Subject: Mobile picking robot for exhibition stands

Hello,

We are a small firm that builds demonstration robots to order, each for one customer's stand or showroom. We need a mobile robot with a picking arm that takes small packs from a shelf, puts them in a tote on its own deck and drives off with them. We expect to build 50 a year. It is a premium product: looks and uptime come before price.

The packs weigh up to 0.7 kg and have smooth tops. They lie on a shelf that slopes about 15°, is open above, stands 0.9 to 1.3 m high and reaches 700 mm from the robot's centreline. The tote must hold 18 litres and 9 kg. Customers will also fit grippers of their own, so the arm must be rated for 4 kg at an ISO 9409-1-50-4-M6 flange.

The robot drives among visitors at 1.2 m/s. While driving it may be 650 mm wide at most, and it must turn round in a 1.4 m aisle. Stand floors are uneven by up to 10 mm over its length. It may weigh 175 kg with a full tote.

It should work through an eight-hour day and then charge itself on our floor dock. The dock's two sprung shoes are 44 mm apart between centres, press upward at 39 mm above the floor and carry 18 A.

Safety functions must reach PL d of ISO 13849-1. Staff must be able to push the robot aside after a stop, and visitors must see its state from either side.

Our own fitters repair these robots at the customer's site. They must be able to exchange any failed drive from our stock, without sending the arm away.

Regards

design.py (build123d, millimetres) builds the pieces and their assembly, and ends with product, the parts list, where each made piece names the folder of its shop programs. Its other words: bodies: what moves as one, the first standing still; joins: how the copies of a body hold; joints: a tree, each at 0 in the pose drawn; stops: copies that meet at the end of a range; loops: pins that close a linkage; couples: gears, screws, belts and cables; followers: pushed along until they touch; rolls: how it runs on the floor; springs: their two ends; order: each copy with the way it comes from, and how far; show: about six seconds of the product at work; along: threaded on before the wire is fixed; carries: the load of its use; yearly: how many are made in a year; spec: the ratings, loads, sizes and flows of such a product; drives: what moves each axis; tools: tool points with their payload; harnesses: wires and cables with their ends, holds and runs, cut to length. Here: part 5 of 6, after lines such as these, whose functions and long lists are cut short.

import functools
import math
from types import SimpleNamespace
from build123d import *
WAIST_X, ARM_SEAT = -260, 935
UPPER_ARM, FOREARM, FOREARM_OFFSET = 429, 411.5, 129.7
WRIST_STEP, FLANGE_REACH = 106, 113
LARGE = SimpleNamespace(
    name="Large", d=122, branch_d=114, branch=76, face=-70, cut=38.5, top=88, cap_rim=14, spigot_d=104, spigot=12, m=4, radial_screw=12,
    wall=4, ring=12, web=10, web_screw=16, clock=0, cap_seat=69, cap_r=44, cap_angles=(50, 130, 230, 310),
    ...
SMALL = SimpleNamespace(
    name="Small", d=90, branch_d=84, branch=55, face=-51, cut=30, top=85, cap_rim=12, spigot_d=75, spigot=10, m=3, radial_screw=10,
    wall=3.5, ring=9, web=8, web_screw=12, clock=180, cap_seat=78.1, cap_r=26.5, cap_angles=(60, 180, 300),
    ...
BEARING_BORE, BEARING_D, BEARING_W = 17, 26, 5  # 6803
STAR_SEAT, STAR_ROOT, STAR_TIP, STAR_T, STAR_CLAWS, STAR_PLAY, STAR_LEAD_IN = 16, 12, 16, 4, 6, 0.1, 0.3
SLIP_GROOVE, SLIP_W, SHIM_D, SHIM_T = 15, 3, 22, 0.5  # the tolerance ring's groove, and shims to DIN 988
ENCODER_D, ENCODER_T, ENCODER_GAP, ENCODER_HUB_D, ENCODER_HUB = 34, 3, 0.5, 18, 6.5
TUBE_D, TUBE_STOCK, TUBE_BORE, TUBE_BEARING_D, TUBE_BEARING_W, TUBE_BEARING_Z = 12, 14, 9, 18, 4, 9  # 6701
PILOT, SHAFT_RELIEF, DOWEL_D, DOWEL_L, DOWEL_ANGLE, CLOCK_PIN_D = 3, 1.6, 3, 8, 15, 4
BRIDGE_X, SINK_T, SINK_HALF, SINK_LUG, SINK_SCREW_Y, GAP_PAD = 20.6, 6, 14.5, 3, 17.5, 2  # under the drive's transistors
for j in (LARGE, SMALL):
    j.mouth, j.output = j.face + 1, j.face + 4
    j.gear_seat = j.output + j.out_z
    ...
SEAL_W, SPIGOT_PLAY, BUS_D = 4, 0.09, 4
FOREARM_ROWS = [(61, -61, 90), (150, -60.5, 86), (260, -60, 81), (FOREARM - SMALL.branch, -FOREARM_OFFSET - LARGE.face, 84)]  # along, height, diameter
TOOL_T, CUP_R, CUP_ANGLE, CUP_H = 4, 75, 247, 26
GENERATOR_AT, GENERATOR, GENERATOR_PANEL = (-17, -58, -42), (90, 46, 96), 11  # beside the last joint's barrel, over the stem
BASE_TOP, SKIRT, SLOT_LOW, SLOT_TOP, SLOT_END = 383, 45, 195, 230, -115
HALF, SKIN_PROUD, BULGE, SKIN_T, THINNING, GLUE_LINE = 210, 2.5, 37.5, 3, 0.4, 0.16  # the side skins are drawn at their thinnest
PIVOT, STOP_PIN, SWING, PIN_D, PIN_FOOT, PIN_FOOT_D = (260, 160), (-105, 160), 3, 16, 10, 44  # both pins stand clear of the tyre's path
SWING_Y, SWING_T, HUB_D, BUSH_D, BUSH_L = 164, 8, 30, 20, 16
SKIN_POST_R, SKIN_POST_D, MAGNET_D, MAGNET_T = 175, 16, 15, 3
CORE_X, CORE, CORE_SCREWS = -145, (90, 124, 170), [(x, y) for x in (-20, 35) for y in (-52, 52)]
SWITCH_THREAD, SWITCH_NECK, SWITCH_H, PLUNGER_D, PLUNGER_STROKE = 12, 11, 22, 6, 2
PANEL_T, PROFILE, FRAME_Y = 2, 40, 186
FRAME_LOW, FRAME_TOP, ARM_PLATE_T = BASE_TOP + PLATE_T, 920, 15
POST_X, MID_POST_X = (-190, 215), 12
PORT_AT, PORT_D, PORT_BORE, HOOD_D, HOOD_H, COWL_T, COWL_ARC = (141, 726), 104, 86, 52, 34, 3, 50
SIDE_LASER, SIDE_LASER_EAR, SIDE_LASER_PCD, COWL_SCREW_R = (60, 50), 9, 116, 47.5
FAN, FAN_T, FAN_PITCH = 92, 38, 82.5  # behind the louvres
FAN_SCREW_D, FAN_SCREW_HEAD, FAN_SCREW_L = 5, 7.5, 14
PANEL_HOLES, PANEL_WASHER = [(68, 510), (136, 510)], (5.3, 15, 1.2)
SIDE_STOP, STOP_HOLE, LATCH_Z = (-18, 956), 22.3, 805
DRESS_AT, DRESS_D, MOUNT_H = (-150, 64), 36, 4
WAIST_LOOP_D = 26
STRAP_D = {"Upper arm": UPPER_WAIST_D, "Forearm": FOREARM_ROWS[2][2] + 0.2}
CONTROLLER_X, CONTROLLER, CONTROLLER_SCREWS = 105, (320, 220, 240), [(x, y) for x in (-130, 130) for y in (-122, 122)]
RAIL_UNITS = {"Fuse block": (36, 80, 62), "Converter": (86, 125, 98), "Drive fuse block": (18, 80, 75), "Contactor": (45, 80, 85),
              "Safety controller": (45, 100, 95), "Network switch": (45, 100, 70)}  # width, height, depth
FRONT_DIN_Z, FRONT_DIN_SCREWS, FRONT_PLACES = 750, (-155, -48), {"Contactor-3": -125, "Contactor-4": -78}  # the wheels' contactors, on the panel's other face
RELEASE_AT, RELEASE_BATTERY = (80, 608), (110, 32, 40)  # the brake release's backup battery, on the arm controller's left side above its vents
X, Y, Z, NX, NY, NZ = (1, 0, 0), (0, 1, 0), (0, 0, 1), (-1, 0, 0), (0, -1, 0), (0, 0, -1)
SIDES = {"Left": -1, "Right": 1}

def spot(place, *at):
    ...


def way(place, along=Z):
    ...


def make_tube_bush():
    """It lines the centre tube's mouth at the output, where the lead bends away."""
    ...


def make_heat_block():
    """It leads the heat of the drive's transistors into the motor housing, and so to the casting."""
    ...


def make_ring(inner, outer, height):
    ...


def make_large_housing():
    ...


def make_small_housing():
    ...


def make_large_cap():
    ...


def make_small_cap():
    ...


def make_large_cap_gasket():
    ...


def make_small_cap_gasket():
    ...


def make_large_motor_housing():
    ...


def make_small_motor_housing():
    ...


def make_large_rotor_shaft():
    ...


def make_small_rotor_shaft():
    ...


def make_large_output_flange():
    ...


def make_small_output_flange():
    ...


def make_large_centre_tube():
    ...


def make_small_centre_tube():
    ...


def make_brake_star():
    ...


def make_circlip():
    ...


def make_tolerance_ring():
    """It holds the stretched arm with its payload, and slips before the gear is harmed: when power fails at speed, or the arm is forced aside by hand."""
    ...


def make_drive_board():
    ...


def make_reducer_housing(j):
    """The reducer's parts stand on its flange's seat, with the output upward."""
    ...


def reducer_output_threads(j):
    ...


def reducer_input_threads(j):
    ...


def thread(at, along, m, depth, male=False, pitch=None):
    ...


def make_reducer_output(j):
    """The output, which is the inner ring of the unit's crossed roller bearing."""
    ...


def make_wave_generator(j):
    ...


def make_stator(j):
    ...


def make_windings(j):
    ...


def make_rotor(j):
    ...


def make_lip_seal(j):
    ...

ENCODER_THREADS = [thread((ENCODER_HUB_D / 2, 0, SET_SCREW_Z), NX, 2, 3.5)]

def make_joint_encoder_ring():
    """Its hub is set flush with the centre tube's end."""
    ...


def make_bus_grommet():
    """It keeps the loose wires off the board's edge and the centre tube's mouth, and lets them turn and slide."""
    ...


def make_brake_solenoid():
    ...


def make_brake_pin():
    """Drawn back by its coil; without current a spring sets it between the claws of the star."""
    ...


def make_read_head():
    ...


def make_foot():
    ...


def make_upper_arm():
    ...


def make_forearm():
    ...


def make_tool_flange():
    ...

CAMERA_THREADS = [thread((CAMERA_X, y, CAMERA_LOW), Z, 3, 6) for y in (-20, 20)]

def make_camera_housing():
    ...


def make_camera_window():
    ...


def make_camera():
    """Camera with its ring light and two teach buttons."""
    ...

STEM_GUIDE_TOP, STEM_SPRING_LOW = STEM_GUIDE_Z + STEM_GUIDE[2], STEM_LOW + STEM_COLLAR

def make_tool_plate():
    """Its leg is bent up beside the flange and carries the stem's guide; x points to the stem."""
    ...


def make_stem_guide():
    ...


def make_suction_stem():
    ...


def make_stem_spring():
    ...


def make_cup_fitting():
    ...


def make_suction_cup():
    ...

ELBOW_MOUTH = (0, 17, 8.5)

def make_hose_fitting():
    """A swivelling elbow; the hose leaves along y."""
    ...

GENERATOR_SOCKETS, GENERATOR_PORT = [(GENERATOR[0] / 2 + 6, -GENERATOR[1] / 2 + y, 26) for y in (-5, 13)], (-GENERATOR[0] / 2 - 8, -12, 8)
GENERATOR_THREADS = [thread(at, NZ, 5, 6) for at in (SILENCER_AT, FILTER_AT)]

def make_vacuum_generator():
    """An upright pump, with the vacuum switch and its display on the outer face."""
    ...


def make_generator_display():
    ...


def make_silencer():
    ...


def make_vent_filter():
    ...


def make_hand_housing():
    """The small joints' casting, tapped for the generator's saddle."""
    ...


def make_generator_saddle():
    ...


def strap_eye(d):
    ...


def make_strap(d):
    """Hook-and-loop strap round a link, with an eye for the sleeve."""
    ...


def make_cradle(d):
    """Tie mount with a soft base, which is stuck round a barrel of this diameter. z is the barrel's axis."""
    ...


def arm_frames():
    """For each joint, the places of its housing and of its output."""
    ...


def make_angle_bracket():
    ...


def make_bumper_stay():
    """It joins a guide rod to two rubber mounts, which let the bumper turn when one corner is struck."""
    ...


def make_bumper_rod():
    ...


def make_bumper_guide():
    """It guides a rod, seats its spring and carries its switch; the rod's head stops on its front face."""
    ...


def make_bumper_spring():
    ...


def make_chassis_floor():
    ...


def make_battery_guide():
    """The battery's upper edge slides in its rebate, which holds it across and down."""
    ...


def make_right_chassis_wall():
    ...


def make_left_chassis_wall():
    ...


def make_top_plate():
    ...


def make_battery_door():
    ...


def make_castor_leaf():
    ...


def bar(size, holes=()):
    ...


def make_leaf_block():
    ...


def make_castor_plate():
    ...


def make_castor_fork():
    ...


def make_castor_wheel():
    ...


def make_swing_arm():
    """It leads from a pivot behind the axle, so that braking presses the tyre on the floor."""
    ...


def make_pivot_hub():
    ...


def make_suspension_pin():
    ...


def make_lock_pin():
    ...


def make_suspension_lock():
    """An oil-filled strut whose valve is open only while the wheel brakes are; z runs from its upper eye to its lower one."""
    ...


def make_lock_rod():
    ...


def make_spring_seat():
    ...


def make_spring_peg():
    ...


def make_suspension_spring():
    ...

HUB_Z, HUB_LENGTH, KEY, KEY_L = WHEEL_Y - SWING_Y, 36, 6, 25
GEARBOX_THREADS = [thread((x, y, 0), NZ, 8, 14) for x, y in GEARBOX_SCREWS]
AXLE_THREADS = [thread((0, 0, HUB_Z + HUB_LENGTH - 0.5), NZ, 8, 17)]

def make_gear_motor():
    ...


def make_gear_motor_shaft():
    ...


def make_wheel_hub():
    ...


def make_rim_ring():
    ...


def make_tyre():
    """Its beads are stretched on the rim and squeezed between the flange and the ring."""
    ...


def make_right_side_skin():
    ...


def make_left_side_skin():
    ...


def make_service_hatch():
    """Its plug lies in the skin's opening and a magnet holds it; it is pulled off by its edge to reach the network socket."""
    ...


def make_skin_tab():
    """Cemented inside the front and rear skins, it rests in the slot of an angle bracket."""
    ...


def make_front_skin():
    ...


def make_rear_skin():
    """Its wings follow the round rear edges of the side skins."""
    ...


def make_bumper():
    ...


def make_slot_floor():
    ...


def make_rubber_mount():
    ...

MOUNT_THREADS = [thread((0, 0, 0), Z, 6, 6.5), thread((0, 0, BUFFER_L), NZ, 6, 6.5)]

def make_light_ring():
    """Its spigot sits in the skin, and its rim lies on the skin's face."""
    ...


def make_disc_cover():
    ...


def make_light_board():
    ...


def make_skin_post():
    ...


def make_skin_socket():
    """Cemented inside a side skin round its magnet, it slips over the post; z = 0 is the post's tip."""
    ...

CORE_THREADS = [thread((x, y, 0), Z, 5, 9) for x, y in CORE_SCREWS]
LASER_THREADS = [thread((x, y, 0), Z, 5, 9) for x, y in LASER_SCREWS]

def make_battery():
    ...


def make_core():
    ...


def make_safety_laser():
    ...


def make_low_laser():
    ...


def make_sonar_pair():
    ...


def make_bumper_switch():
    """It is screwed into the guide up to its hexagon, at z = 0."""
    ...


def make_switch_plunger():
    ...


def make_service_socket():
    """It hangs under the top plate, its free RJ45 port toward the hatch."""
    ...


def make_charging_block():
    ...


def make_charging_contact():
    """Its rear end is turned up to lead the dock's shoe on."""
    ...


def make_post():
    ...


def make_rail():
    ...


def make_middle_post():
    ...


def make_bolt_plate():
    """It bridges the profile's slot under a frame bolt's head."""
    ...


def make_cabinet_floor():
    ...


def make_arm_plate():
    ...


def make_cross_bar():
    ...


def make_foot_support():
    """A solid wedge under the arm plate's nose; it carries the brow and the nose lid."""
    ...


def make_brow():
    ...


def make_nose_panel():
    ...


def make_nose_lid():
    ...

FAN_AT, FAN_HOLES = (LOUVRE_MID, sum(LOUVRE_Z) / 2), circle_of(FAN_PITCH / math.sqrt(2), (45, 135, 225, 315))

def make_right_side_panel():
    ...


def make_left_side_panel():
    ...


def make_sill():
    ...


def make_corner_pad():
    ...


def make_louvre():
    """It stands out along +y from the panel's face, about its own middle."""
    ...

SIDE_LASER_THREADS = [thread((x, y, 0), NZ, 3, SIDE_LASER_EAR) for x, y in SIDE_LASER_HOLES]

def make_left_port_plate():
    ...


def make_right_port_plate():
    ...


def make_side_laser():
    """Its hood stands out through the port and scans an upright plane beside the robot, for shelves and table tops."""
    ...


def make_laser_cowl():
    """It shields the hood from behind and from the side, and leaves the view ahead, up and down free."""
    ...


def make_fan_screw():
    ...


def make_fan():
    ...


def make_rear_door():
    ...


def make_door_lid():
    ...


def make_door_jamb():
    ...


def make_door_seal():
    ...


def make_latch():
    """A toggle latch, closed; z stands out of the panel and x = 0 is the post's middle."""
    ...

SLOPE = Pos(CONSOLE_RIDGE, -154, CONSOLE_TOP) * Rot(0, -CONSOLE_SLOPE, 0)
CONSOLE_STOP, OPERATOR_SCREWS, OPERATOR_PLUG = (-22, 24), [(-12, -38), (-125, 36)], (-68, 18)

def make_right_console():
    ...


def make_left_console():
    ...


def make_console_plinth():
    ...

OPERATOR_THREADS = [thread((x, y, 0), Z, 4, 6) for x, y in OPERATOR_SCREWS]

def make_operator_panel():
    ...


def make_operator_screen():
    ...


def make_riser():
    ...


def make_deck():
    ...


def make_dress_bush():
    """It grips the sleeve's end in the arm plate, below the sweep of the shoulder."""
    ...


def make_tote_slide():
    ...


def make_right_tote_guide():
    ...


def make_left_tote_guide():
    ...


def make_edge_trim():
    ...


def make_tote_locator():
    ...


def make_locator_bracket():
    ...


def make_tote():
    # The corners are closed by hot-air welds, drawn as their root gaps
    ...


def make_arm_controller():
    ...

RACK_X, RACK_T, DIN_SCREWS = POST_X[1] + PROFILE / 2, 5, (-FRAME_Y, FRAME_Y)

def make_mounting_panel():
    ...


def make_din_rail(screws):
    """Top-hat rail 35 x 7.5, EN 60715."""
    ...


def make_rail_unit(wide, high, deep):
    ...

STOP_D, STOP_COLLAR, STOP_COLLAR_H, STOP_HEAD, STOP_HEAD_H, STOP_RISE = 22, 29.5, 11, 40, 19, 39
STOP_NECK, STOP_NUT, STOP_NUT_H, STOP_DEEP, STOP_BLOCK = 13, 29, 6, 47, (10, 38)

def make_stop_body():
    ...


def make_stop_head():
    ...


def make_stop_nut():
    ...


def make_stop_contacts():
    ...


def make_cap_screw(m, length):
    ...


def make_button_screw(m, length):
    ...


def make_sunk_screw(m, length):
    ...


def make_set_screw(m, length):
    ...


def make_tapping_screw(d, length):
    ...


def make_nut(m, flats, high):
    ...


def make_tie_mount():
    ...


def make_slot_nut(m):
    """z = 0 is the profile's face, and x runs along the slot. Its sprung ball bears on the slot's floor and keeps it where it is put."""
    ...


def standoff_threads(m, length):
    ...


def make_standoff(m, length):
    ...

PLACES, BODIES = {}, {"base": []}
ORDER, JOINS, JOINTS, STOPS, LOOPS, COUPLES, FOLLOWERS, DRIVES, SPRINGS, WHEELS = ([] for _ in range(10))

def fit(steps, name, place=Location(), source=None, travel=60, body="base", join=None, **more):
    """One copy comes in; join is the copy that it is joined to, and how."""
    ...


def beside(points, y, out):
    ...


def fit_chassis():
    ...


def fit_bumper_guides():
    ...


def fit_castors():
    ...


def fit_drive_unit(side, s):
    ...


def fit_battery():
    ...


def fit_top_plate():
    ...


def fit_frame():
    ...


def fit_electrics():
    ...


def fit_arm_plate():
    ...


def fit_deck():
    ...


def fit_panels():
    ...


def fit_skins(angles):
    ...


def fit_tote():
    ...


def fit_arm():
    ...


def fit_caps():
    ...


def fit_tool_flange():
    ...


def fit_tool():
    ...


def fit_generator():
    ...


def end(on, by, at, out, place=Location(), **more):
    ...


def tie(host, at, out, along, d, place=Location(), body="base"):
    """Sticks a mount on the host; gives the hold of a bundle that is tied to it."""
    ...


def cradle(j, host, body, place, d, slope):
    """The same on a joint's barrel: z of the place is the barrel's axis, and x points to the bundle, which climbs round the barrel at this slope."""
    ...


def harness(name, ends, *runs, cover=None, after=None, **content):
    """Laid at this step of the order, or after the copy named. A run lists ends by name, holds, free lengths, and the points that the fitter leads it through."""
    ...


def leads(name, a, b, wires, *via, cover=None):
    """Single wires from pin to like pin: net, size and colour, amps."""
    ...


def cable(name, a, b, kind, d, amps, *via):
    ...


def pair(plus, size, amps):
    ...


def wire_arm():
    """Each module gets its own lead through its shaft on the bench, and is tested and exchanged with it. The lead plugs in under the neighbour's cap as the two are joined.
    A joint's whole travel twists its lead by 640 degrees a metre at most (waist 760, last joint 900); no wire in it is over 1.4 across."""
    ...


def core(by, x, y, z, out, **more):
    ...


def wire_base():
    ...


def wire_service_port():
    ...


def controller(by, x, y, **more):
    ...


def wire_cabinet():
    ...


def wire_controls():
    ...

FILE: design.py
def wire_tool():
    """The cables outside the arm, in a smooth sleeve as far as the forearm, and the hose to the cup.
    They are held on every link, so each loop crosses one joint and has the slack for its whole travel. The waist's loop, in a thinner sleeve, lies behind the foot between the consoles."""
    (h1, _), (h2, _), (h3, o3), _, (h5, _), (h6, _) = FRAMES.values()
    straps = []
    for link, host, body, place in (("Upper arm", "Upper arm-1", "upper arm", h2 * Pos(UPPER_ARM / 2, 0, 0) * Rot(55, -90, 0)),
                                    ("Forearm", "Forearm-1", "forearm", o3 * Pos(FOREARM_ROWS[2][0], 0, LARGE.face + FOREARM_ROWS[2][1]) * Rot(180, -90, 0))):
        strap = fit(ORDER, link + " strap", place, body=body, join=(host, "tie"), in_place="tied")  # it closes by hook and loop
        straps.append({"by": strap, "at": spot(place, strap_eye(STRAP_D[link]), 0, 0), "along": way(place)})
    bush = {"by": "Dress bush-1", "at": spot(DRESS_BUSH, 0, 0, -5), "along": way(DRESS_BUSH)}
    # The ties on the four housings sit in cradles under the cables
    waist = cradle(LARGE, "Large housing-1", "shoulder", h1 * Pos(0, 0, 15) * Rot(0, 0, 100), DRESS_D, 30)
    elbow = cradle(LARGE, "Large housing-3", "upper arm", h3 * Pos(0, 0, -10) * Rot(0, 0, 107), DRESS_D, 53)
    wrist = cradle(SMALL, "Small housing-2", "wrist", h5 * Rot(0, 0, -90), 10, 90)
    hand = cradle(SMALL, "Hand housing-1", "hand", h6 * Rot(0, 0, 90), 10, 125)
    fork = tie("Vacuum generator-1", (30, -14, GENERATOR[2]), Z, X, 10, PUMP, "hand")
    ends = {name: end("Vacuum generator-1", "M8 4", at, X, PUMP, exit=Z, keyed=name) for name, at in zip(("supply", "signals"), GENERATOR_SOCKETS)}
    ends.update({"24 V": controller("M8 4", -135, -50, keyed="supply"), "lines": controller("M8 4", -105, -50, keyed="signals")})
    loop = [bush, 550, (-142, 58, 975), (-125, 25, 995), (-115, -15, 970), (-120, -58, 956), (-160, -78, 970), (-195, -80, 1030), waist]
    # The shoulder's loop hangs full, as it must pass over the housing with the arm swung down
    sleeve = [waist, 515, spot(h2, 35, -85, -50), spot(h2, 35, -110, 25), spot(h2, 90, -110, 70), spot(h2, 150, -70, 52), straps[0], 266, spot(h2, 330, -65, 48),
              elbow, 476, spot(h2, 465, -85, -110), spot(o3, -40, -5, -200), spot(o3, 50, 5, -205), spot(o3, 150, 0, -195), straps[1]]
    bare = [straps[1], 400, spot(o3, 330, 50, -170), spot(h5, 60, -80, 80), wrist, 390, spot(h5, 30, -90, -40), spot(h5, 80, -130, -20), spot(h5, 80, -70, -45),
            hand, 250, spot(h6, 15, 72, 40), spot(h6, 20, 50, 85), spot(h6, 10, 0, 95), spot(h6, -5, -45, 75), fork, 105, "supply"]
    harness("Tool cables", ends, ["24 V", 335, bush], ["lines", 345, bush], (loop, f"sleeve {WAIST_LOOP_D - 1}"), (sleeve, f"sleeve {DRESS_D - 1}"), bare, [fork, 105, "signals"],
            cables=[{"kind": "4x0.34 robot cable", "d": 5, "from": a, "to": b, "amps": amps} for a, b, amps in (("24 V", "supply", 0.7), ("lines", "signals", 0.05))])
    # The hose stands in a free loop ahead of the hand, above the cup, and winds round the last joint either way from there
    slack = [spot(h6, -130, -80, -15), spot(h6, -200, -60, 20), spot(h6, -210, 10, 10), spot(h6, -140, 20, -35), spot(h6, -90, -35, -55)]
    cable("Vacuum hose", end("Vacuum generator-1", "fitting", GENERATOR_PORT, NX, PUMP), end("Hose fitting-1", "fitting", ELBOW_MOUTH, Y, HOSE_ELBOW), "black PU hose 4x2.5", 4, 0, 460, *slack)


def wire_panels():
    for k, (side, s) in enumerate(SIDES.items(), 1):
        y = s * (FRAME_Y - 10)
        leads(side + " fan", controller("JST XH 2", -85, s * 70, keyed="alike"), end(f"Fan-{k}", "lead", (FAN_AT[0] + FAN / 2, y, FAN_AT[1] + 20), X, row=Z), pair("+24V", "AWG24", 0.17), 230, (-10, s * 115, 740))
        laser = end(f"Side laser-{k}", "M8 4", (PORT_AT[0] - SIDE_LASER[0] / 2, y - s * 8, PORT_AT[1]), NX)
        cable(side + " side laser", core("Micro-Fit 2x2", -30, 5 + s * 15, CORE[2], Z, row=Y, keyed=side), laser, "4x0.14 screened cable", 4, 0.17,
              430, (CORE_X - 25, 5 + s * 20, BASE_TOP), (-80, s * 135, 480), tie(f"Middle post-{k}", (MID_POST_X, s * (FRAME_Y - PROFILE / 2), 590), (0, -s, 0), Z, 4), 185)


FRAMES, MODULES = arm_frames(), {}
PUMP, TOOL = FRAMES["wrist 3"][0] * Pos(*GENERATOR_AT), FRAMES["wrist 3"][1] * Pos(0, 0, -FLANGE_REACH)
STEM = TOOL * Rot(0, 0, CUP_ANGLE) * Pos(CUP_R, 0, 0)
HOSE_ELBOW = STEM * Pos(0, 0, STEM_GUIDE_TOP) * Rot(0, 0, 180)
SIDE_BUTTON, TOP_BUTTON = beside([SIDE_STOP], -HALF, -1)[0], SLOPE * Pos(*CONSOLE_STOP, 2) * Rot(0, 0, 90)
CONTROLLER_TOP, DRESS_BUSH = FRAME_LOW + CONTROLLER[2], Pos(*DRESS_AT, ARM_SEAT)
fit_chassis()
fit_bumper_guides()
fit_castors()
for side_name, sign in SIDES.items():
    fit_drive_unit(side_name, sign)
fit_battery()
wire_base()
skin_angles = fit_top_plate()
wire_service_port()
fit_frame()
fit_electrics()
wire_cabinet()
fit_arm_plate()
fit_arm()
fit_tool_flange()
wire_arm()
fit_tool()
fit_caps()
fit_generator()
wire_controls()
fit_deck()
wire_tool()
wire_panels()
fit_panels()
fit_skins(skin_angles)
fit_tote()
# ======== The robot

def copies(name, piece):
    return [place * piece for place in PLACES[name]]


def made(folder, material, finish):
    return {"folder": folder, "material": material, "finish": finish}


def bought(name, finish=None, grams=None, **more):
    return {"bought": name, **({"finish": finish, "grams": grams} if finish else {}), **more}


if __name__ == "__main__":
    assembly = Compound(children=[
        *copies("Large housing", make_large_housing()),  # Large housing
        *copies("Small housing", make_small_housing()),  # Small housing
        *copies("Hand housing", make_hand_housing()),  # Hand housing
        *copies("Forearm", make_forearm()),  # Forearm
        *copies("Foot", make_foot()),  # Foot
        *copies("Upper arm", make_upper_arm()),  # Upper arm
        *copies("Large cap", make_large_cap()),  # Large cap
        *copies("Small cap", make_small_cap()),  # Small cap
        *copies("Large cap gasket", make_large_cap_gasket()),  # Large cap gasket
        *copies("Small cap gasket", make_small_cap_gasket()),  # Small cap gasket
        *copies("Large motor housing", make_large_motor_housing()),  # Large motor housing
        *copies("Small motor housing", make_small_motor_housing()),  # Small motor housing
        *copies("Large output flange", make_large_output_flange()),  # Large output flange
        *copies("Small output flange", make_small_output_flange()),  # Small output flange
        *copies("Tool flange", make_tool_flange()),  # Tool flange
        *copies("Suction stem", make_suction_stem()),  # Suction stem
        *copies("Wheel hub", make_wheel_hub()),  # Wheel hub
        *copies("Rim ring", make_rim_ring()),  # Rim ring
        *copies("Leaf block", make_leaf_block()),  # Leaf block
        *copies("Cross bar", make_cross_bar()),  # Cross bar
        *copies("Arm plate", make_arm_plate()),  # Arm plate
        *copies("Foot support", make_foot_support()),  # Foot support
        *copies("Heat block", make_heat_block()),  # Heat block
        *copies("Large rotor shaft", make_large_rotor_shaft()),  # Large rotor shaft
        *copies("Small rotor shaft", make_small_rotor_shaft()),  # Small rotor shaft
        *copies("Brake star", make_brake_star()),  # Brake star

        *copies("Large centre tube", make_large_centre_tube()),  # Large centre tube
        *copies("Small centre tube", make_small_centre_tube()),  # Small centre tube
        *copies("Drive board", make_drive_board()),  # Drive board
        *copies("Light board", make_light_board()),  # Light board
        *copies("Camera housing", make_camera_housing()),  # Camera housing
        *copies("Generator saddle", make_generator_saddle()),  # Generator saddle
        *copies("Camera window", make_camera_window()),  # Camera window
        *copies("Tool plate", make_tool_plate()),  # Tool plate
        *copies("Stem guide", make_stem_guide()),  # Stem guide
        *copies("Stem spring", make_stem_spring()),  # Stem spring
        *copies("Chassis floor", make_chassis_floor()),  # Chassis floor
        *copies("Left chassis wall", make_left_chassis_wall()),  # Left chassis wall
        *copies("Right chassis wall", make_right_chassis_wall()),  # Right chassis wall
        *copies("Top plate", make_top_plate()),  # Top plate
        *copies("Battery door", make_battery_door()),  # Battery door
        *copies("Cabinet floor", make_cabinet_floor()),  # Cabinet floor
        *copies("Castor leaf", make_castor_leaf()),  # Castor leaf
        *copies("Swing arm", make_swing_arm()),  # Swing arm
        *copies("Pivot hub", make_pivot_hub()),  # Pivot hub
        *copies("Spring seat", make_spring_seat()),  # Spring seat
        *copies("Angle bracket", make_angle_bracket()),  # Angle bracket
        *copies("Bumper stay", make_bumper_stay()),  # Bumper stay
        *copies("Bumper rod", make_bumper_rod()),  # Bumper rod
        *copies("Bumper guide", make_bumper_guide()),  # Bumper guide
        *copies("Bumper spring", make_bumper_spring()),  # Bumper spring
        *copies("Bolt plate", make_bolt_plate()),  # Bolt plate
        *copies("Skin post", make_skin_post()),  # Skin post
        *copies("Suspension pin", make_suspension_pin()),  # Suspension pin
        *copies("Lock pin", make_lock_pin()),  # Lock pin
        *copies("Spring peg", make_spring_peg()),  # Spring peg
        *copies("Suspension spring", make_suspension_spring()),  # Suspension spring
        *copies("Left side skin", make_left_side_skin()),  # Left side skin
        *copies("Right side skin", make_right_side_skin()),  # Right side skin
        *copies("Front skin", make_front_skin()),  # Front skin
        *copies("Rear skin", make_rear_skin()),  # Rear skin
        *copies("Bumper", make_bumper()),  # Bumper
        *copies("Slot floor", make_slot_floor()),  # Slot floor
        *copies("Skin tab", make_skin_tab()),  # Skin tab
        *copies("Skin socket", make_skin_socket()),  # Skin socket
        *copies("Nose lid", make_nose_lid()),  # Nose lid
        *copies("Console plinth", make_console_plinth()),  # Console plinth
        *copies("Service hatch", make_service_hatch()),  # Service hatch
        *copies("Disc cover", make_disc_cover()),  # Disc cover
        *copies("Light ring", make_light_ring()),  # Light ring
        *copies("Charging block", make_charging_block()),  # Charging block
        *copies("Tote slide", make_tote_slide()),  # Tote slide
        *copies("Battery guide", make_battery_guide()),  # Battery guide
        *copies("Charging contact", make_charging_contact()),  # Charging contact
        *copies("Post", make_post()),  # Post
        *copies("Rail", make_rail()),  # Rail
        *copies("Middle post", make_middle_post()),  # Middle post
        *copies("Door jamb", make_door_jamb()),  # Door jamb
        *copies("Brow", make_brow()),  # Brow
        *copies("Nose panel", make_nose_panel()),  # Nose panel
        *copies("Left side panel", make_left_side_panel()),  # Left side panel
        *copies("Right side panel", make_right_side_panel()),  # Right side panel
        *copies("Sill", make_sill()),  # Sill
        *copies("Left port plate", make_left_port_plate()),  # Left port plate
        *copies("Right port plate", make_right_port_plate()),  # Right port plate
        *copies("Rear door", make_rear_door()),  # Rear door
        *copies("Door lid", make_door_lid()),  # Door lid
        *copies("Riser", make_riser()),  # Riser
        *copies("Deck", make_deck()),  # Deck
        *copies("Louvre", make_louvre()),  # Louvre
        *copies("Laser cowl", make_laser_cowl()),  # Laser cowl
        *copies("Left console", make_left_console()),  # Left console
        *copies("Right console", make_right_console()),  # Right console
        *copies("Door seal", make_door_seal()),  # Door seal
        *copies("Corner pad", make_corner_pad()),  # Corner pad
        *copies("Left tote guide", make_left_tote_guide()),  # Left tote guide
        *copies("Right tote guide", make_right_tote_guide()),  # Right tote guide
        *copies("Locator bracket", make_locator_bracket()),  # Locator bracket
        *copies("Mounting panel", make_mounting_panel()),  # Mounting panel
        *copies("Tote locator", make_tote_locator()),  # Tote locator
        *copies("Tote", make_tote()),  # Tote
        *copies("Large reducer", make_reducer_housing(LARGE)),  # Large reducer
        *copies("Large reducer output", make_reducer_output(LARGE)),  # Large reducer output
        *copies("Large wave generator", make_wave_generator(LARGE)),  # Large wave generator
        *copies("Large stator", make_stator(LARGE)),  # Large stator
        *copies("Large windings", make_windings(LARGE)),  # Large windings
        *copies("Large rotor", make_rotor(LARGE)),  # Large rotor
        *copies("Large tolerance ring", make_tolerance_ring()),  # Large tolerance ring
        *copies("Large seal", make_lip_seal(LARGE)),  # Large seal
        *copies("Large joint band", make_ring(LARGE.band_d, LARGE.branch_d + 0.6, LARGE.band)),  # Large joint band
        *copies("Large link band", make_ring(LARGE.band_d, LARGE.branch_d + 0.6, LARGE.band)),  # Large link band
        *copies("Small reducer", make_reducer_housing(SMALL)),  # Small reducer
        *copies("Small reducer output", make_reducer_output(SMALL)),  # Small reducer output
        *copies("Small wave generator", make_wave_generator(SMALL)),  # Small wave generator
        *copies("Small stator", make_stator(SMALL)),  # Small stator
        *copies("Small windings", make_windings(SMALL)),  # Small windings
        *copies("Small rotor", make_rotor(SMALL)),  # Small rotor
        *copies("Small tolerance ring", make_tolerance_ring()),  # Small tolerance ring
        *copies("Brake shim", make_ring(STAR_SEAT + 0.1, SHIM_D, SHIM_T)),  # Brake shim
        *copies("Brake circlip", make_circlip()),  # Brake circlip
        *copies("Small seal", make_lip_seal(SMALL)),  # Small seal
        *copies("Small joint band", make_ring(SMALL.band_d, SMALL.branch_d + 0.6, SMALL.band)),  # Small joint band
        *copies("Small link band", make_ring(SMALL.band_d, SMALL.branch_d + 0.6, SMALL.band)),  # Small link band
        *copies("Bearing outer ring", make_ring(20.1, BEARING_D, BEARING_W)),  # Bearing outer ring
        *copies("Bearing inner ring", make_ring(BEARING_BORE, 19.9, BEARING_W)),  # Bearing inner ring
        *copies("Tube bearing outer ring", make_ring(15.1, TUBE_BEARING_D, TUBE_BEARING_W)),  # Tube bearing outer ring
        *copies("Tube bearing inner ring", make_ring(TUBE_D, 14.9, TUBE_BEARING_W)),  # Tube bearing inner ring
        *copies("Motor encoder ring", make_ring(STAR_SEAT, ENCODER_D, ENCODER_T)),  # Motor encoder ring
        *copies("Joint encoder ring", make_joint_encoder_ring()),  # Joint encoder ring
        *copies("Encoder read head", make_read_head()),  # Encoder read head
        *copies("Brake solenoid", make_brake_solenoid()),  # Brake solenoid
        *copies("Brake pin", make_brake_pin()),  # Brake pin
        *copies("Gap pad", bar((SINK_T, 2 * SINK_HALF, GAP_PAD))),  # Gap pad
        *copies("Bus grommet", make_bus_grommet()),  # Bus grommet
        *copies("Tube bush", make_tube_bush()),  # Tube bush
        *copies("Camera", make_camera()),  # Camera
        *copies("Cup fitting", make_cup_fitting()),  # Cup fitting
        *copies("Suction cup", make_suction_cup()),  # Suction cup
        *copies("Silencer", make_silencer()),  # Silencer
        *copies("Vent filter", make_vent_filter()),  # Vent filter
        *copies("Tie mount", make_tie_mount()),  # Tie mount
        *copies("Large cradle", make_cradle(LARGE.d)),  # Large cradle
        *copies("Small cradle", make_cradle(SMALL.d)),  # Small cradle
        *copies("Upper arm strap", make_strap(STRAP_D["Upper arm"])),  # Upper arm strap
        *copies("Forearm strap", make_strap(STRAP_D["Forearm"])),  # Forearm strap
        *copies("Hose fitting", make_hose_fitting()),  # Hose fitting
        *copies("Vacuum generator", make_vacuum_generator()),  # Vacuum generator
        *copies("Generator display", make_generator_display()),  # Generator display
        *copies("Castor plate", make_castor_plate()),  # Castor plate
        *copies("Castor fork", make_castor_fork()),  # Castor fork
        *copies("Castor wheel", make_castor_wheel()),  # Castor wheel
        *copies("Gear motor", make_gear_motor()),  # Gear motor
        *copies("Gear motor shaft", make_gear_motor_shaft()),  # Gear motor shaft
        *copies("Suspension lock", make_suspension_lock()),  # Suspension lock
        *copies("Suspension lock rod", make_lock_rod()),  # Suspension lock rod
        *copies("Tyre", make_tyre()),  # Tyre
        *copies("Key", bar((KEY, KEY, KEY_L))),  # Key
        *copies("Pivot bush", make_ring(PIN_D, BUSH_D + 0.04, BUSH_L)),  # Pivot bush
        *copies("Rubber mount", make_rubber_mount()),  # Rubber mount
        *copies("Battery", make_battery()),  # Battery
        *copies("Release battery", bar(RELEASE_BATTERY)),  # Release battery
        *copies("Core", make_core()),  # Core
        *copies("Safety laser", make_safety_laser()),  # Safety laser
        *copies("Low laser", make_low_laser()),  # Low laser
        *copies("Side laser", make_side_laser()),  # Side laser
        *copies("Sonar pair", make_sonar_pair()),  # Sonar pair
        *copies("Bumper switch", make_bumper_switch()),  # Bumper switch
        *copies("Bumper switch plunger", make_switch_plunger()),  # Bumper switch plunger
        *copies("Service socket", make_service_socket()),  # Service socket
        *copies("Arm controller", make_arm_controller()),  # Arm controller
        *copies("DIN rail", make_din_rail(DIN_SCREWS)),  # DIN rail
        *copies("Short DIN rail", make_din_rail(FRONT_DIN_SCREWS)),  # Short DIN rail
        *copies("Fuse block", make_rail_unit(*RAIL_UNITS["Fuse block"])),  # Fuse block
        *copies("Converter", make_rail_unit(*RAIL_UNITS["Converter"])),  # Converter
        *copies("Drive fuse block", make_rail_unit(*RAIL_UNITS["Drive fuse block"])),  # Drive fuse block
        *copies("Contactor", make_rail_unit(*RAIL_UNITS["Contactor"])),  # Contactor
        *copies("Safety controller", make_rail_unit(*RAIL_UNITS["Safety controller"])),  # Safety controller
        *copies("Network switch", make_rail_unit(*RAIL_UNITS["Network switch"])),  # Network switch
        *copies("Fan", make_fan()),  # Fan
        *copies("Fan screw", make_fan_screw()),  # Fan screw
        *copies("Cable bush", make_ring(7, 10.3, 11)),  # Cable bush
        *copies("Nut M4", make_nut(4, 7, 3.2)),  # Nut M4
        *copies("Nut M6", make_nut(6, 10, 5.2)),  # Nut M6
        *copies("Operator panel", make_operator_panel()),  # Operator panel
        *copies("Operator screen", make_operator_screen()),  # Operator screen
        *copies("Stop button body", make_stop_body()),  # Stop button body
        *copies("Stop button head", make_stop_head()),  # Stop button head
        *copies("Stop button nut", make_stop_nut()),  # Stop button nut
        *copies("Stop button contacts", make_stop_contacts()),  # Stop button contacts
        *copies("Stop button collar", make_ring(STOP_HOLE, 44, 2)),  # Stop button collar
        *copies("Latch", make_latch()),  # Latch
        *copies("Edge trim", make_edge_trim()),  # Edge trim
        *copies("Dress bush", make_dress_bush()),  # Dress bush
        *copies("Panel spacer", make_ring(5.5, 14, PANEL_T)),  # Panel spacer
        *copies("Magnet", make_ring(0, MAGNET_D, MAGNET_T)),  # Magnet
        *copies("Large washer M8", make_ring(8.4, 24, 2)),  # Large washer M8
        *copies("Large washer M5", make_ring(*PANEL_WASHER)),  # Large washer M5
        *copies("Nut M8", make_nut(8, 13, 6.8)),  # Nut M8
        *copies("Slot nut M4", make_slot_nut(4)),  # Slot nut M4
        *copies("Slot nut M5", make_slot_nut(5)),  # Slot nut M5
        *copies("Slot nut M6", make_slot_nut(6)),  # Slot nut M6
        *copies("Button screw M8x16", make_button_screw(8, 16)),  # Button screw M8x16
        *copies("Button screw M6x12", make_button_screw(6, 12)),  # Button screw M6x12
        *copies("Sunk screw M6x16", make_sunk_screw(6, 16)),  # Sunk screw M6x16
        *copies("Button screw M5x12", make_button_screw(5, 12)),  # Button screw M5x12
        *copies("Button screw M4x8", make_button_screw(4, 8)),  # Button screw M4x8
        *copies("Cap screw M5x75", make_cap_screw(5, 75)),  # Cap screw M5x75
        *copies("Cap screw M4x20", make_cap_screw(4, 20)),  # Cap screw M4x20
        *copies("Button screw M5x16", make_button_screw(5, 16)),  # Button screw M5x16
        *copies("Cap screw M5x25", make_cap_screw(5, 25)),  # Cap screw M5x25
        *copies("Cap screw M5x40", make_cap_screw(5, 40)),  # Cap screw M5x40
        *copies("Button screw M8x20", make_button_screw(8, 20)),  # Button screw M8x20
        *copies("Sunk screw M6x12", make_sunk_screw(6, 12)),  # Sunk screw M6x12
        *copies("Cap screw M8x60", make_cap_screw(8, 60)),  # Cap screw M8x60
        *copies("Cap screw M8x65", make_cap_screw(8, 65)),  # Cap screw M8x65
        *copies("Button screw M5x8", make_button_screw(5, 8)),  # Button screw M5x8
        *copies("Dowel 6x16", make_ring(0, 6, 16)),  # Dowel 6x16
        *copies("Sunk screw M6x25", make_sunk_screw(6, 25)),  # Sunk screw M6x25
        *copies("Cap screw M8x30", make_cap_screw(8, 30)),  # Cap screw M8x30
        *copies("Cap screw M6x25", make_cap_screw(6, 25)),  # Cap screw M6x25
        *copies("Cap screw M10x30", make_cap_screw(10, 30)),  # Cap screw M10x30
        *copies("Cap screw M3x20", make_cap_screw(3, 20)),  # Cap screw M3x20
        *copies("Cap screw M4x16", make_cap_screw(4, 16)),  # Cap screw M4x16
        *copies("Cap screw M2.5x8", make_cap_screw(2.5, 8)),  # Cap screw M2.5x8
        *copies("Standoff M3x19", make_standoff(3, 19)),  # Standoff M3x19
        *copies("Standoff M3x40", make_standoff(3, 40)),  # Standoff M3x40
        *copies("Cap screw M3x6", make_cap_screw(3, 6)),  # Cap screw M3x6
        *copies("Sunk screw M4x12", make_sunk_screw(4, 12)),  # Sunk screw M4x12
        *copies("Sunk screw M4x16", make_sunk_screw(4, 16)),  # Sunk screw M4x16
        *copies("Cap screw M3x16", make_cap_screw(3, 16)),  # Cap screw M3x16
        *copies("Cap screw M3x12", make_cap_screw(3, 12)),  # Cap screw M3x12
        *copies("Standoff M3x22", make_standoff(3, 22)),  # Standoff M3x22
        *copies("Sunk screw M3x10", make_sunk_screw(3, 10)),  # Sunk screw M3x10
        *copies("Dowel 6x10", make_ring(0, 6, 10)),  # Dowel 6x10
        *copies("Dowel 3x8", make_ring(0, DOWEL_D, DOWEL_L)),  # Dowel 3x8
        *copies("Dowel 4x8", make_ring(0, CLOCK_PIN_D, DOWEL_L)),  # Dowel 4x8
        *copies("Set screw M2x3", make_set_screw(2, 3)),  # Set screw M2x3
        *copies("Button screw M4x10", make_button_screw(4, 10)),  # Button screw M4x10
        *copies("Cap screw M3x8", make_cap_screw(3, 8)),  # Cap screw M3x8
        *copies("Tapping screw 2.9x9.5", make_tapping_screw(2.9, 9.5)),  # Tapping screw 2.9x9.5
        *copies("Standoff M6x60", make_standoff(6, 60)),  # Standoff M6x60
        *copies("Standoff M4x40", make_standoff(4, 40)),  # Standoff M4x40
        *copies("Tapping screw 2.9x32", make_tapping_screw(2.9, 32)),  # Tapping screw 2.9x32
        *copies("Button screw M4x12", make_button_screw(4, 12)),  # Button screw M4x12
        *copies("Button screw M6x8", make_button_screw(6, 8)),  # Button screw M6x8
        *copies("Button screw M6x10", make_button_screw(6, 10)),  # Button screw M6x10
        *copies("Button screw M4x16", make_button_screw(4, 16)),  # Button screw M4x16
        *copies("Cap screw M4x12", make_cap_screw(4, 12)),  # Cap screw M4x12
        *copies("Cap screw M4x50", make_cap_screw(4, 50)),  # Cap screw M4x50
    ])

CAST, BAR, SHEET, STEEL, RESIN = "aluminium A356", "aluminium 6061-T6", "aluminium 5052-H32", "mild steel S235", "resin"
ARM_GREY, CAP_GREY, LIGHT_GREY, WHITE, BLACK = "#505254 paint", "#636567 paint", "#b9bbbd paint", "#dcdedf paint", "black paint"
REDUCER, MOTOR = "strain wave reducer, hollow unit with a raised output pilot and a dowel hole, size ", "frameless torque motor "
GEAR_MOTOR = "brushless gear motor 24 V 200 W, right-angle gearbox 25 to 1, with spring-applied brake (10 N m at the output), encoder and Hall sensors"
STRUT = "hydraulic locking cylinder with bushed eyes, stroke 20, holds 3 kN both ways, solenoid valve 24 V 6 W, shut without current"
BUMPER_SWITCH = "plunger limit switch M12 x 1, 2 NC with positive opening, 24 V 1 A, opens at 0.5 mm, 2 mm travel"
SEEK = {"wrist 2": 25}  # the camera pans along the shelf
PICK = {"waist": 1, "shoulder": 7, "elbow": 8, "wrist 1": 15, "wrist 2": 0}
DROP = {"waist": -70, "shoulder": -39, "elbow": 60, "wrist 2": 5, "wrist 3": -34}  # over the tote: the arm's home, where it stays while the robot drives

product = {
    "name": "Mobile picking robot",
    "yearly": 50,
    "pieces": {
        "Large housing": made("large_housing", CAST, ARM_GREY),
        "Small housing": made("small_housing", CAST, ARM_GREY),
        "Hand housing": made("hand_housing", CAST, ARM_GREY),
        "Forearm": made("forearm", CAST, ARM_GREY),
        "Foot": made("foot", BAR, ARM_GREY),
        "Upper arm": made("upper_arm", BAR, ARM_GREY),
        "Large cap": made("large_cap", RESIN, CAP_GREY),
        "Small cap": made("small_cap", RESIN, CAP_GREY),
        "Large cap gasket": made("large_cap_gasket", "rubber EPDM", "#c4c6c8 rubber"),
        "Small cap gasket": made("small_cap_gasket", "rubber EPDM", "#c4c6c8 rubber"),
        "Large motor housing": made("large_motor_housing", BAR, "aluminium"),
        "Small motor housing": made("small_motor_housing", BAR, "aluminium"),
        "Large output flange": made("large_output_flange", BAR, "aluminium"),
        "Small output flange": made("small_output_flange", BAR, "aluminium"),
        "Tool flange": made("tool_flange", BAR, "aluminium"),
        "Suction stem": made("suction_stem", "stainless steel 303", "stainless steel"),
        "Wheel hub": made("wheel_hub", BAR, "aluminium"),
        "Rim ring": made("rim_ring", SHEET, "aluminium"),
        "Leaf block": made("leaf_block", BAR, "aluminium"),
        "Cross bar": made("cross_bar", BAR, "aluminium"),
        "Arm plate": made("arm_plate", BAR, "aluminium"),
        "Foot support": made("foot_support", BAR, "aluminium"),
        "Heat block": made("heat_block", BAR, "aluminium"),
        "Large rotor shaft": made("large_rotor_shaft", "steel C45", "blackened steel"),
        "Small rotor shaft": made("small_rotor_shaft", "steel C45", "blackened steel"),
        "Brake star": made("brake_star", "steel C45", "blackened steel"),
        "Large centre tube": made("large_centre_tube", "stainless steel 304", "stainless steel"),
        "Small centre tube": made("small_centre_tube", "stainless steel 304", "stainless steel"),
        "Drive board": made("drive_board", "FR4", "green"),
        "Light board": made("light_board", "FR4", "green"),
        "Camera housing": made("camera_housing", RESIN, LIGHT_GREY),
        "Generator saddle": made("generator_saddle", BAR, BLACK),
        "Camera window": made("camera_window", "acrylic", "clear"),
        "Tool plate": made("tool_plate", SHEET, BLACK),
        "Stem guide": made("stem_guide", "acetal (POM)", "black plastic"),
        "Stem spring": made("stem_spring", "spring steel", "steel"),
        "Chassis floor": made("chassis_floor", SHEET, BLACK),
        "Left chassis wall": made("left_chassis_wall", SHEET, BLACK),
        "Right chassis wall": made("right_chassis_wall", SHEET, BLACK),
        "Top plate": made("top_plate", SHEET, BLACK),
        "Battery door": made("battery_door", SHEET, BLACK),
        "Cabinet floor": made("cabinet_floor", SHEET, BLACK),
        "Castor leaf": made("castor_leaf", "spring steel", "blackened steel"),
        "Swing arm": made("swing_arm", STEEL, BLACK),
        "Pivot hub": made("pivot_hub", STEEL, BLACK),
        "Spring seat": made("spring_seat", STEEL, BLACK),
        "Angle bracket": made("angle_bracket", STEEL, "zinc steel"),
        "Bumper stay": made("bumper_stay", STEEL, "zinc steel"),
        "Bumper rod": made("bumper_rod", "steel C45", "blackened steel"),
        "Bumper guide": made("bumper_guide", "acetal (POM)", "black plastic"),
        "Bumper spring": made("bumper_spring", "spring steel", "steel"),
        "Bolt plate": made("bolt_plate", STEEL, "zinc steel"),
        "Skin post": made("skin_post", STEEL, "zinc steel"),
        "Suspension pin": made("suspension_pin", "steel C45", "blackened steel"),
        "Lock pin": made("lock_pin", "steel C45", "blackened steel"),
        "Spring peg": made("spring_peg", "steel C45", "blackened steel"),
        "Suspension spring": made("suspension_spring", "spring steel", "steel"),
        "Left side skin": made("left_side_skin", "ABS", "#6b6c6a plastic"),
        "Right side skin": made("right_side_skin", "ABS", "#6b6c6a plastic"),
        "Front skin": made("front_skin", "ABS", "#dcdedf plastic"),
        "Rear skin": made("rear_skin", "ABS", "#dcdedf plastic"),
        "Bumper": made("bumper", "ABS", "#dcdedf plastic"),
        "Slot floor": made("slot_floor", "ABS", "black plastic"),
        "Skin tab": made("skin_tab", "ABS", "black plastic"),
        "Skin socket": made("skin_socket", "ABS", "black plastic"),
        "Nose lid": made("nose_lid", "ABS", "black plastic"),
        "Console plinth": made("console_plinth", "ABS", "black plastic"),
        "Service hatch": made("service_hatch", RESIN, "#858684 paint"),
        "Disc cover": made("disc_cover", RESIN, "#858684 paint"),
        "Light ring": made("light_ring", RESIN, "#f2594f plastic"),
        "Charging block": made("charging_block", "acetal (POM)", "white plastic"),
        "Tote slide": made("tote_slide", "acetal (POM)", "white plastic"),
        "Battery guide": made("battery_guide", "PVC", "grey plastic"),
        "Charging contact": made("charging_contact", "copper", "nickel"),
        "Post": made("post", "aluminium 6063-T6", "aluminium"),
        "Rail": made("rail", "aluminium 6063-T6", "aluminium"),
        "Middle post": made("middle_post", "aluminium 6063-T6", "aluminium"),
        "Door jamb": made("door_jamb", "aluminium 6063-T6", "aluminium"),
        "Brow": made("brow", SHEET, WHITE),
        "Nose panel": made("nose_panel", SHEET, WHITE),
        "Left side panel": made("left_side_panel", SHEET, WHITE),
        "Right side panel": made("right_side_panel", SHEET, WHITE),
        "Sill": made("sill", SHEET, WHITE),
        "Left port plate": made("left_port_plate", SHEET, WHITE),
        "Right port plate": made("right_port_plate", SHEET, WHITE),
        "Rear door": made("rear_door", SHEET, WHITE),
        "Door lid": made("door_lid", SHEET, WHITE),
        "Riser": made("riser", SHEET, WHITE),
        "Deck": made("deck", SHEET, WHITE),
        "Louvre": made("louvre", RESIN, WHITE),
        "Laser cowl": made("laser_cowl", RESIN, WHITE),
        "Left console": made("left_console", RESIN, WHITE),
        "Right console": made("right_console", RESIN, WHITE),
        "Door seal": made("door_seal", "foam", "black foam"),
        "Corner pad": made("corner_pad", "rubber EPDM", "black rubber"),
        "Left tote guide": made("left_tote_guide", SHEET, "#9a9c9d paint"),
        "Right tote guide": made("right_tote_guide", SHEET, "#9a9c9d paint"),
        "Locator bracket": made("locator_bracket", SHEET, "aluminium"),
        "Mounting panel": made("mounting_panel", SHEET, "aluminium"),
        "Tote locator": made("tote_locator", "acetal (POM)", "#2f55c8 plastic"),
        "Tote": made("tote", "PP", "#ecebe8 plastic"),
        "Large reducer": bought(REDUCER + LARGE.gear, "grey steel", LARGE.gear_grams[0], material="alloy steel"),
        "Large reducer output": bought(REDUCER + LARGE.gear, "bright steel", LARGE.gear_grams[1], material="alloy steel", threads=reducer_output_threads(LARGE)),
        "Large wave generator": bought(REDUCER + LARGE.gear, "bright steel", LARGE.gear_grams[2], material="alloy steel", threads=reducer_input_threads(LARGE)),
        "Large stator": bought(MOTOR + LARGE.motor, "steel", LARGE.motor_grams[0], material="laminated silicon steel"),
        "Large windings": bought(MOTOR + LARGE.motor, "copper", LARGE.motor_grams[1], material="copper, potted"),
        "Large rotor": bought(MOTOR + LARGE.motor, "nickel", LARGE.motor_grams[2], material="steel ring with neodymium magnets"),
        "Large tolerance ring": bought(f"torque-limiting tolerance ring {SLIP_GROOVE} x {STAR_SEAT} x {SLIP_W}, slips at {LARGE.slip} N m", "steel", 0.4, material="spring steel", flexible=True),
        "Large seal": bought(f"PTFE rotary lip seal {LARGE.collar_d} x {LARGE.seal_d} x {SEAL_W}, in a rubber case", "black rubber", 4, material="rubber"),
        "Large joint band": bought("elastic flat ring 108 x 11 x 1.3, drawn stretched to 112, EPDM, light grey", "#c4c6c8 rubber", 6, material="rubber EPDM"),
        "Large link band": bought("elastic flat ring 108 x 11 x 1.3, drawn stretched to 112, EPDM, dark grey", "#3c3e40 rubber", 6, material="rubber EPDM"),
        "Small reducer": bought(REDUCER + SMALL.gear, "grey steel", SMALL.gear_grams[0], material="alloy steel"),
        "Small reducer output": bought(REDUCER + SMALL.gear, "bright steel", SMALL.gear_grams[1], material="alloy steel", threads=reducer_output_threads(SMALL)),
        "Small wave generator": bought(REDUCER + SMALL.gear, "bright steel", SMALL.gear_grams[2], material="alloy steel", threads=reducer_input_threads(SMALL)),
        "Small stator": bought(MOTOR + SMALL.motor, "steel", SMALL.motor_grams[0], material="laminated silicon steel"),
        "Small windings": bought(MOTOR + SMALL.motor, "copper", SMALL.motor_grams[1], material="copper, potted"),
        "Small rotor": bought(MOTOR + SMALL.motor, "nickel", SMALL.motor_grams[2], material="steel ring with neodymium magnets"),
        "Small tolerance ring": bought(f"torque-limiting tolerance ring {SLIP_GROOVE} x {STAR_SEAT} x {SLIP_W}, slips at {SMALL.slip} N m", "steel", 0.4, material="spring steel", flexible=True),
        "Brake shim": bought("shim ring DIN 988 16 x 22 x 0.5", "steel", 0.7, material="spring steel"),
        "Brake circlip": bought("shaft circlip DIN 471 16 x 1, groove 15.2 x 1.1", "blackened steel", 0.8, material="spring steel", flexible=True),
        "Small seal": bought(f"PTFE rotary lip seal {SMALL.collar_d} x {SMALL.seal_d} x {SEAL_W}, in a rubber case", "black rubber", 3, material="rubber"),
        "Small joint band": bought("elastic flat ring 79 x 9 x 1.3, drawn stretched to 82, EPDM, light grey", "#c4c6c8 rubber", 4, material="rubber EPDM"),
        "Small link band": bought("elastic flat ring 79 x 9 x 1.3, drawn stretched to 82, EPDM, dark grey", "#3c3e40 rubber", 4, material="rubber EPDM"),
        "Bearing outer ring": bought("BEARING 6803"),
        "Bearing inner ring": bought("BEARING 6803"),
        "Tube bearing outer ring": bought("ball bearing 6701 ZZ, 12 x 18 x 4", "steel", 1.8, material="steel"),
        "Tube bearing inner ring": bought("ball bearing 6701 ZZ, 12 x 18 x 4", "steel", 1.3, material="steel"),
        "Motor encoder ring": bought("magnetic encoder ring 34 x 3, bore 16, incremental", "blackened steel", 14, material="steel"),
        "Joint encoder ring": bought("magnetic encoder ring 34 x 3 on a hub, bore 12 H6, absolute 19 bit", "blackened steel", 20, material="steel", threads=ENCODER_THREADS),
        "Encoder read head": bought("double magnetic encoder read head, 3.3 V 0.05 A, SPI", "black plastic", 4),
        "Brake solenoid": bought("brake solenoid 48 V 2 W, stroke 3.5, spring-applied hardened pin 3 mm", "zinc steel", 12, material="steel"),
        "Brake pin": bought("brake solenoid 48 V 2 W, stroke 3.5, spring-applied hardened pin 3 mm", "bright steel", 1, material="hardened steel"),
        "Gap pad": bought("soft thermal gap pad 6 x 29 x 2, 6 W/mK, self-adhesive", "grey rubber", 1, material="silicone"),
        "Bus grommet": bought("split open grommet, bore 7, for a 12 mm hole", "black rubber", 0.4, material="rubber EPDM"),
        "Tube bush": bought("flanged bush 8 x 10 x 8 with a rounded mouth, acetal", "white plastic", 0.6, material="acetal"),
        "Camera": bought("wrist camera 5 MP with ring light and teach buttons, 6 Gbit/s serial link and 24 V 5 W over one coax, U.FL socket", "#55585a plastic", 160, threads=CAMERA_THREADS),
        "Cup fitting": bought("bellows suction cup 30 mm, 1.5 folds, silicone, M5 male with sealing ring, 24 N", "nickel", 3, material="brass", threads=[thread((0, 0, 0), Z, 5, 4.5, True)]),
        "Suction cup": bought("bellows suction cup 30 mm, 1.5 folds, silicone, M5 male with sealing ring, 24 N", "translucent white", 3.6, material="silicone rubber", flexible=True),
        "Silencer": bought("exhaust silencer M5, porous polyethylene", "#e4e2da plastic", 2, material="HDPE", threads=[thread((0, 0, 0), NZ, 5, 4, True)]),
        "Vent filter": bought("breather filter M5, 5 micron, for the vent valve's air", "#77797a plastic", 7, material="PA6", threads=[thread((0, 0, 0), NZ, 5, 4, True)]),
        "Tie mount": bought("self-adhesive cable tie mount 19 x 19", "black plastic", 1, material="PA6"),
        "Large cradle": bought("self-adhesive tie mount 28 x 28 for round faces, acrylic foam tape", "black plastic", 2, material="PA6"),
        "Small cradle": bought("self-adhesive tie mount 28 x 28 for round faces, acrylic foam tape", "black plastic", 2, material="PA6"),
        "Upper arm strap": bought("hook-and-loop strap 8 x 450 with an eye for the sleeve", "black plastic", 5, material="fabric", flexible=True),
        "Forearm strap": bought("hook-and-loop strap 8 x 380 with an eye for the sleeve", "black plastic", 5, material="fabric", flexible=True),
        "Hose fitting": bought("swivelling push-in elbow M5 with sealing ring, for 4 mm hose", "nickel", 9, material="brass", threads=[thread((0, 0, 0), NZ, 5, 4, True)]),
        "Vacuum generator": bought("electric vacuum generator 24 V 15 W, with vent valve, vacuum switch and display", "#dddbd0 plastic", 380, threads=GENERATOR_THREADS),
        "Generator display": bought("electric vacuum generator 24 V 15 W, with vent valve, vacuum switch and display", "black plastic", 3),
        "Castor plate": bought("swivel castor, top plate 77 x 67, 75 x 25 polyurethane, offset 24, 75 kg", "zinc steel", 153, material="zinc steel"),
        "Castor fork": bought("swivel castor, top plate 77 x 67, 75 x 25 polyurethane, offset 24, 75 kg", "zinc steel", 194, material="zinc steel"),
        "Castor wheel": bought("swivel castor, top plate 77 x 67, 75 x 25 polyurethane, offset 24, 75 kg", "grey", 87, material="rubber"),
        "Gear motor": bought(GEAR_MOTOR, "black paint", 3400, material="aluminium", threads=GEARBOX_THREADS),
        "Gear motor shaft": bought(GEAR_MOTOR, "steel", 430, material="steel", threads=AXLE_THREADS),
        "Suspension lock": bought(STRUT, "black paint", 380, material="steel"),
        "Suspension lock rod": bought(STRUT, "chrome", 80, material="steel"),
        "Tyre": bought("foam-filled tyre 200 x 50 for a 100 mm split rim, non-marking", "grey rubber", 650, material="rubber"),
        "Key": bought("parallel key DIN 6885 B 6 x 6 x 25", "steel", 7, material="steel"),
        "Pivot bush": bought("sintered bronze bush 16 x 20 x 16", "bronze", 13, material="sintered bronze"),
        "Rubber mount": bought("rubber mount 20 x 20, 45 Shore A, 60 N/mm, M6 female both ends", "black rubber", 18, material="rubber", threads=MOUNT_THREADS),
        "Battery": bought("lithium iron phosphate battery 25.6 V 72 Ah, with protection, thermistor and a 40 A fuse at each outlet", "#2a2c30 paint", 19000),
        "Release battery": bought("lithium iron phosphate backup battery 25.6 V 0.6 Ah, 1.2 A, with charger and blocking diodes, a lead at each end and foam tape", "black plastic", 300),
        "Core": bought("mobile robot controller 24 V, with navigation computer, gyroscope, wireless, two 20 A wheel drivers and their brake outputs on an inlet of their own, "
                       "a brake release inlet with blocking diodes, and a two-channel safety circuit (PL d): stop, scanner and bumper inputs, safe torque off, safe output", "aluminium", 3500, threads=CORE_THREADS),
        "Safety laser": bought("safety laser scanner 240 degrees, 15 m, 24 V 5 W", "#303234 plastic", 1300, threads=LASER_THREADS),
        "Low laser": bought("laser scanner 4 m, 24 V 3 W", "black plastic", 150),
        "Side laser": bought("laser scanner 270 degrees, 4 m, 24 V 4 W, with mounting flange", "black plastic", 250, threads=SIDE_LASER_THREADS),
        "Sonar pair": bought("ultrasonic sender and receiver, 12 V", "black plastic", 45),
        "Bumper switch": bought(BUMPER_SWITCH, "nickel", 30, material="brass", threads=[thread((0, 0, 0), NZ, SWITCH_THREAD, SWITCH_NECK, True, 1)]),
        "Bumper switch plunger": bought(BUMPER_SWITCH, "bright steel", 4, material="hardened steel"),
        "Service socket": bought("RJ45 coupler, Cat6, with a mounting ear", "black plastic", 20),
        "Arm controller": bought("robot controller 48 V DC 1300 W, with vision computer, camera port limited to 0.5 A, two-channel stop input and safe home output, brake chopper, CAN terminator and 16 + 16 digital lines", "#3a3c40 paint", 14000, material="steel"),
        "DIN rail": bought("top-hat rail 35 x 7.5 x 390", "zinc steel", 120, material="steel"),
        "Short DIN rail": bought("top-hat rail 35 x 7.5 x 125", "zinc steel", 40, material="steel"),
        "Fuse block": bought("fuse block for rail, 32 V, 40 A slow, 30 A slow and two of 3 A, with return terminals", "#8c8f92 plastic", 200),
        "Converter": bought("DC converter 24 V to 48 V, 600 W, 1300 W for 5 s, for rail", "aluminium", 1900),
        "Drive fuse block": bought("fuse block for rail, 80 V DC, 10 A slow and 4 A, with return terminals", "#8c8f92 plastic", 90),
        "Contactor": bought("safety contactor 60 V DC 40 A, two poles and a mirror contact, coil 24 V, for rail", "#55585a plastic", 450),
        "Safety controller": bought("two-channel safety controller 24 V 4 W, with instant and delayed outputs and contactor monitoring, for rail", "#e0b81e plastic", 300),
        "Network switch": bought("network switch, five ports, 24 V 3 W, for rail", "#2a2c30 plastic", 250),
        "Fan": bought("fan 92 x 92 x 38, 24 V 4 W", "black plastic", 190),
        "Fan screw": bought("countersunk self-tapping fan screw 5 x 14", "zinc steel", 2, material="steel", threads=[thread((0, 0, -PANEL_T), NZ, FAN_SCREW_D, FAN_SCREW_L - PANEL_T, True, -1.6)]),
        "Cable bush": bought("rubber cable bush 7 x 11 for a 10 mm hole", "black rubber", 0.6, material="rubber EPDM"),
        "Nut M4": bought("ISO4032 M4"),
        "Nut M6": bought("ISO4032 M6"),
        "Operator panel": bought("operator panel with screen, on, off, brake release and key switch, 12 V 3 W", "black plastic", 180, threads=OPERATOR_THREADS),
        "Operator screen": bought("operator panel with screen, on, off, brake release and key switch, 12 V 3 W", "#27435e plastic", 10),
        "Stop button body": bought("emergency stop button 22 mm, 40 mm head, twist release, 2 NC", "black plastic", 14, threads=[thread((0, 0, 0), NZ, STOP_D, STOP_NECK, True, 1.5)]),
        "Stop button head": bought("emergency stop button 22 mm, 40 mm head, twist release, 2 NC", "#a82a2e plastic", 14),
        "Stop button nut": bought("emergency stop button 22 mm, 40 mm head, twist release, 2 NC", "grey plastic", 4, threads=[thread((0, 0, -PANEL_T), NZ, STOP_D, STOP_NUT_H, False, 1.5)]),

        "Stop button contacts": bought("emergency stop button 22 mm, 40 mm head, twist release, 2 NC", "grey plastic", 28),
        "Stop button collar": bought("yellow backing disc for a 22 mm stop button", "#e0b81e plastic", 3),
        "Latch": bought("toggle latch 54 x 30, stainless, with a sprung claw that takes up 1.5 mm", "stainless steel", 25, material="stainless steel 304"),
        "Edge trim": bought("clip-on edge trim for 2 mm sheet", "black plastic", 6, material="PVC"),
        "Dress bush": bought("cable grommet for a 50 mm hole and a 26 mm sleeve, EPDM", "black rubber", 38, material="rubber"),
        "Panel spacer": bought("self-adhesive nylon spacer 5.5 x 14 x 2", "white plastic", 0.3, material="PA6"),
        "Magnet": bought("MAGNET 15x3"),
        "Large washer M8": bought("large washer ISO 7093 M8", "zinc steel", 6, material="steel"),
        "Large washer M5": bought("large washer ISO 7093 M5", "zinc steel", 1.4, material="steel"),
        "Nut M8": bought("ISO4032 M8"),
        "Slot nut M4": bought("slot nut with spring ball for slot 8, M4", "zinc steel", 7, material="steel", threads=[thread((0, 0, -1.5), NZ, 4, 6.8)]),
        "Slot nut M5": bought("slot nut with spring ball for slot 8, M5", "zinc steel", 7, material="steel", threads=[thread((0, 0, -1.5), NZ, 5, 6.8)]),
        "Slot nut M6": bought("slot nut with spring ball for slot 8, M6", "zinc steel", 7, material="steel", threads=[thread((0, 0, -1.5), NZ, 6, 6.8)]),
        "Button screw M8x16": bought("ISO7380 M8x16"),
        "Button screw M6x12": bought("ISO7380 M6x12"),
        "Sunk screw M6x16": bought("ISO10642 M6x16"),
        "Button screw M5x12": bought("ISO7380 M5x12"),
        "Button screw M4x8": bought("ISO7380 M4x8"),
        "Cap screw M5x75": bought("ISO4762 M5x75"),
        "Cap screw M4x20": bought("ISO4762 M4x20"),
        "Button screw M5x16": bought("ISO7380 M5x16"),
        "Cap screw M5x25": bought("ISO4762 M5x25"),
        "Cap screw M5x40": bought("ISO4762 M5x40"),
        "Button screw M8x20": bought("ISO7380 M8x20"),
        "Sunk screw M6x12": bought("ISO10642 M6x12"),
        "Cap screw M8x60": bought("ISO4762 M8x60"),
        "Cap screw M8x65": bought("ISO4762 M8x65"),
        "Button screw M5x8": bought("ISO7380 M5x8"),
        "Dowel 6x16": bought("ISO2338 6x16"),
        "Sunk screw M6x25": bought("ISO10642 M6x25"),
        "Cap screw M8x30": bought("ISO4762 M8x30"),
        "Cap screw M6x25": bought("ISO4762 M6x25"),
        "Cap screw M10x30": bought("ISO4762 M10x30"),
        "Cap screw M3x20": bought("ISO4762 M3x20"),
        "Cap screw M4x16": bought("ISO4762 M4x16"),
        "Cap screw M2.5x8": bought("ISO4762 M2.5x8"),
        "Standoff M3x19": bought("male-female hexagon standoff M3 x 19, brass", "brass", 4, threads=standoff_threads(3, 19)),
        "Standoff M3x40": bought("male-female hexagon standoff M3 x 40, brass", "brass", 9, threads=standoff_threads(3, 40)),
        "Cap screw M3x6": bought("ISO4762 M3x6"),
        "Sunk screw M4x12": bought("ISO10642 M4x12"),
        "Sunk screw M4x16": bought("ISO10642 M4x16"),
        "Cap screw M3x16": bought("ISO4762 M3x16"),
        "Cap screw M3x12": bought("ISO4762 M3x12"),
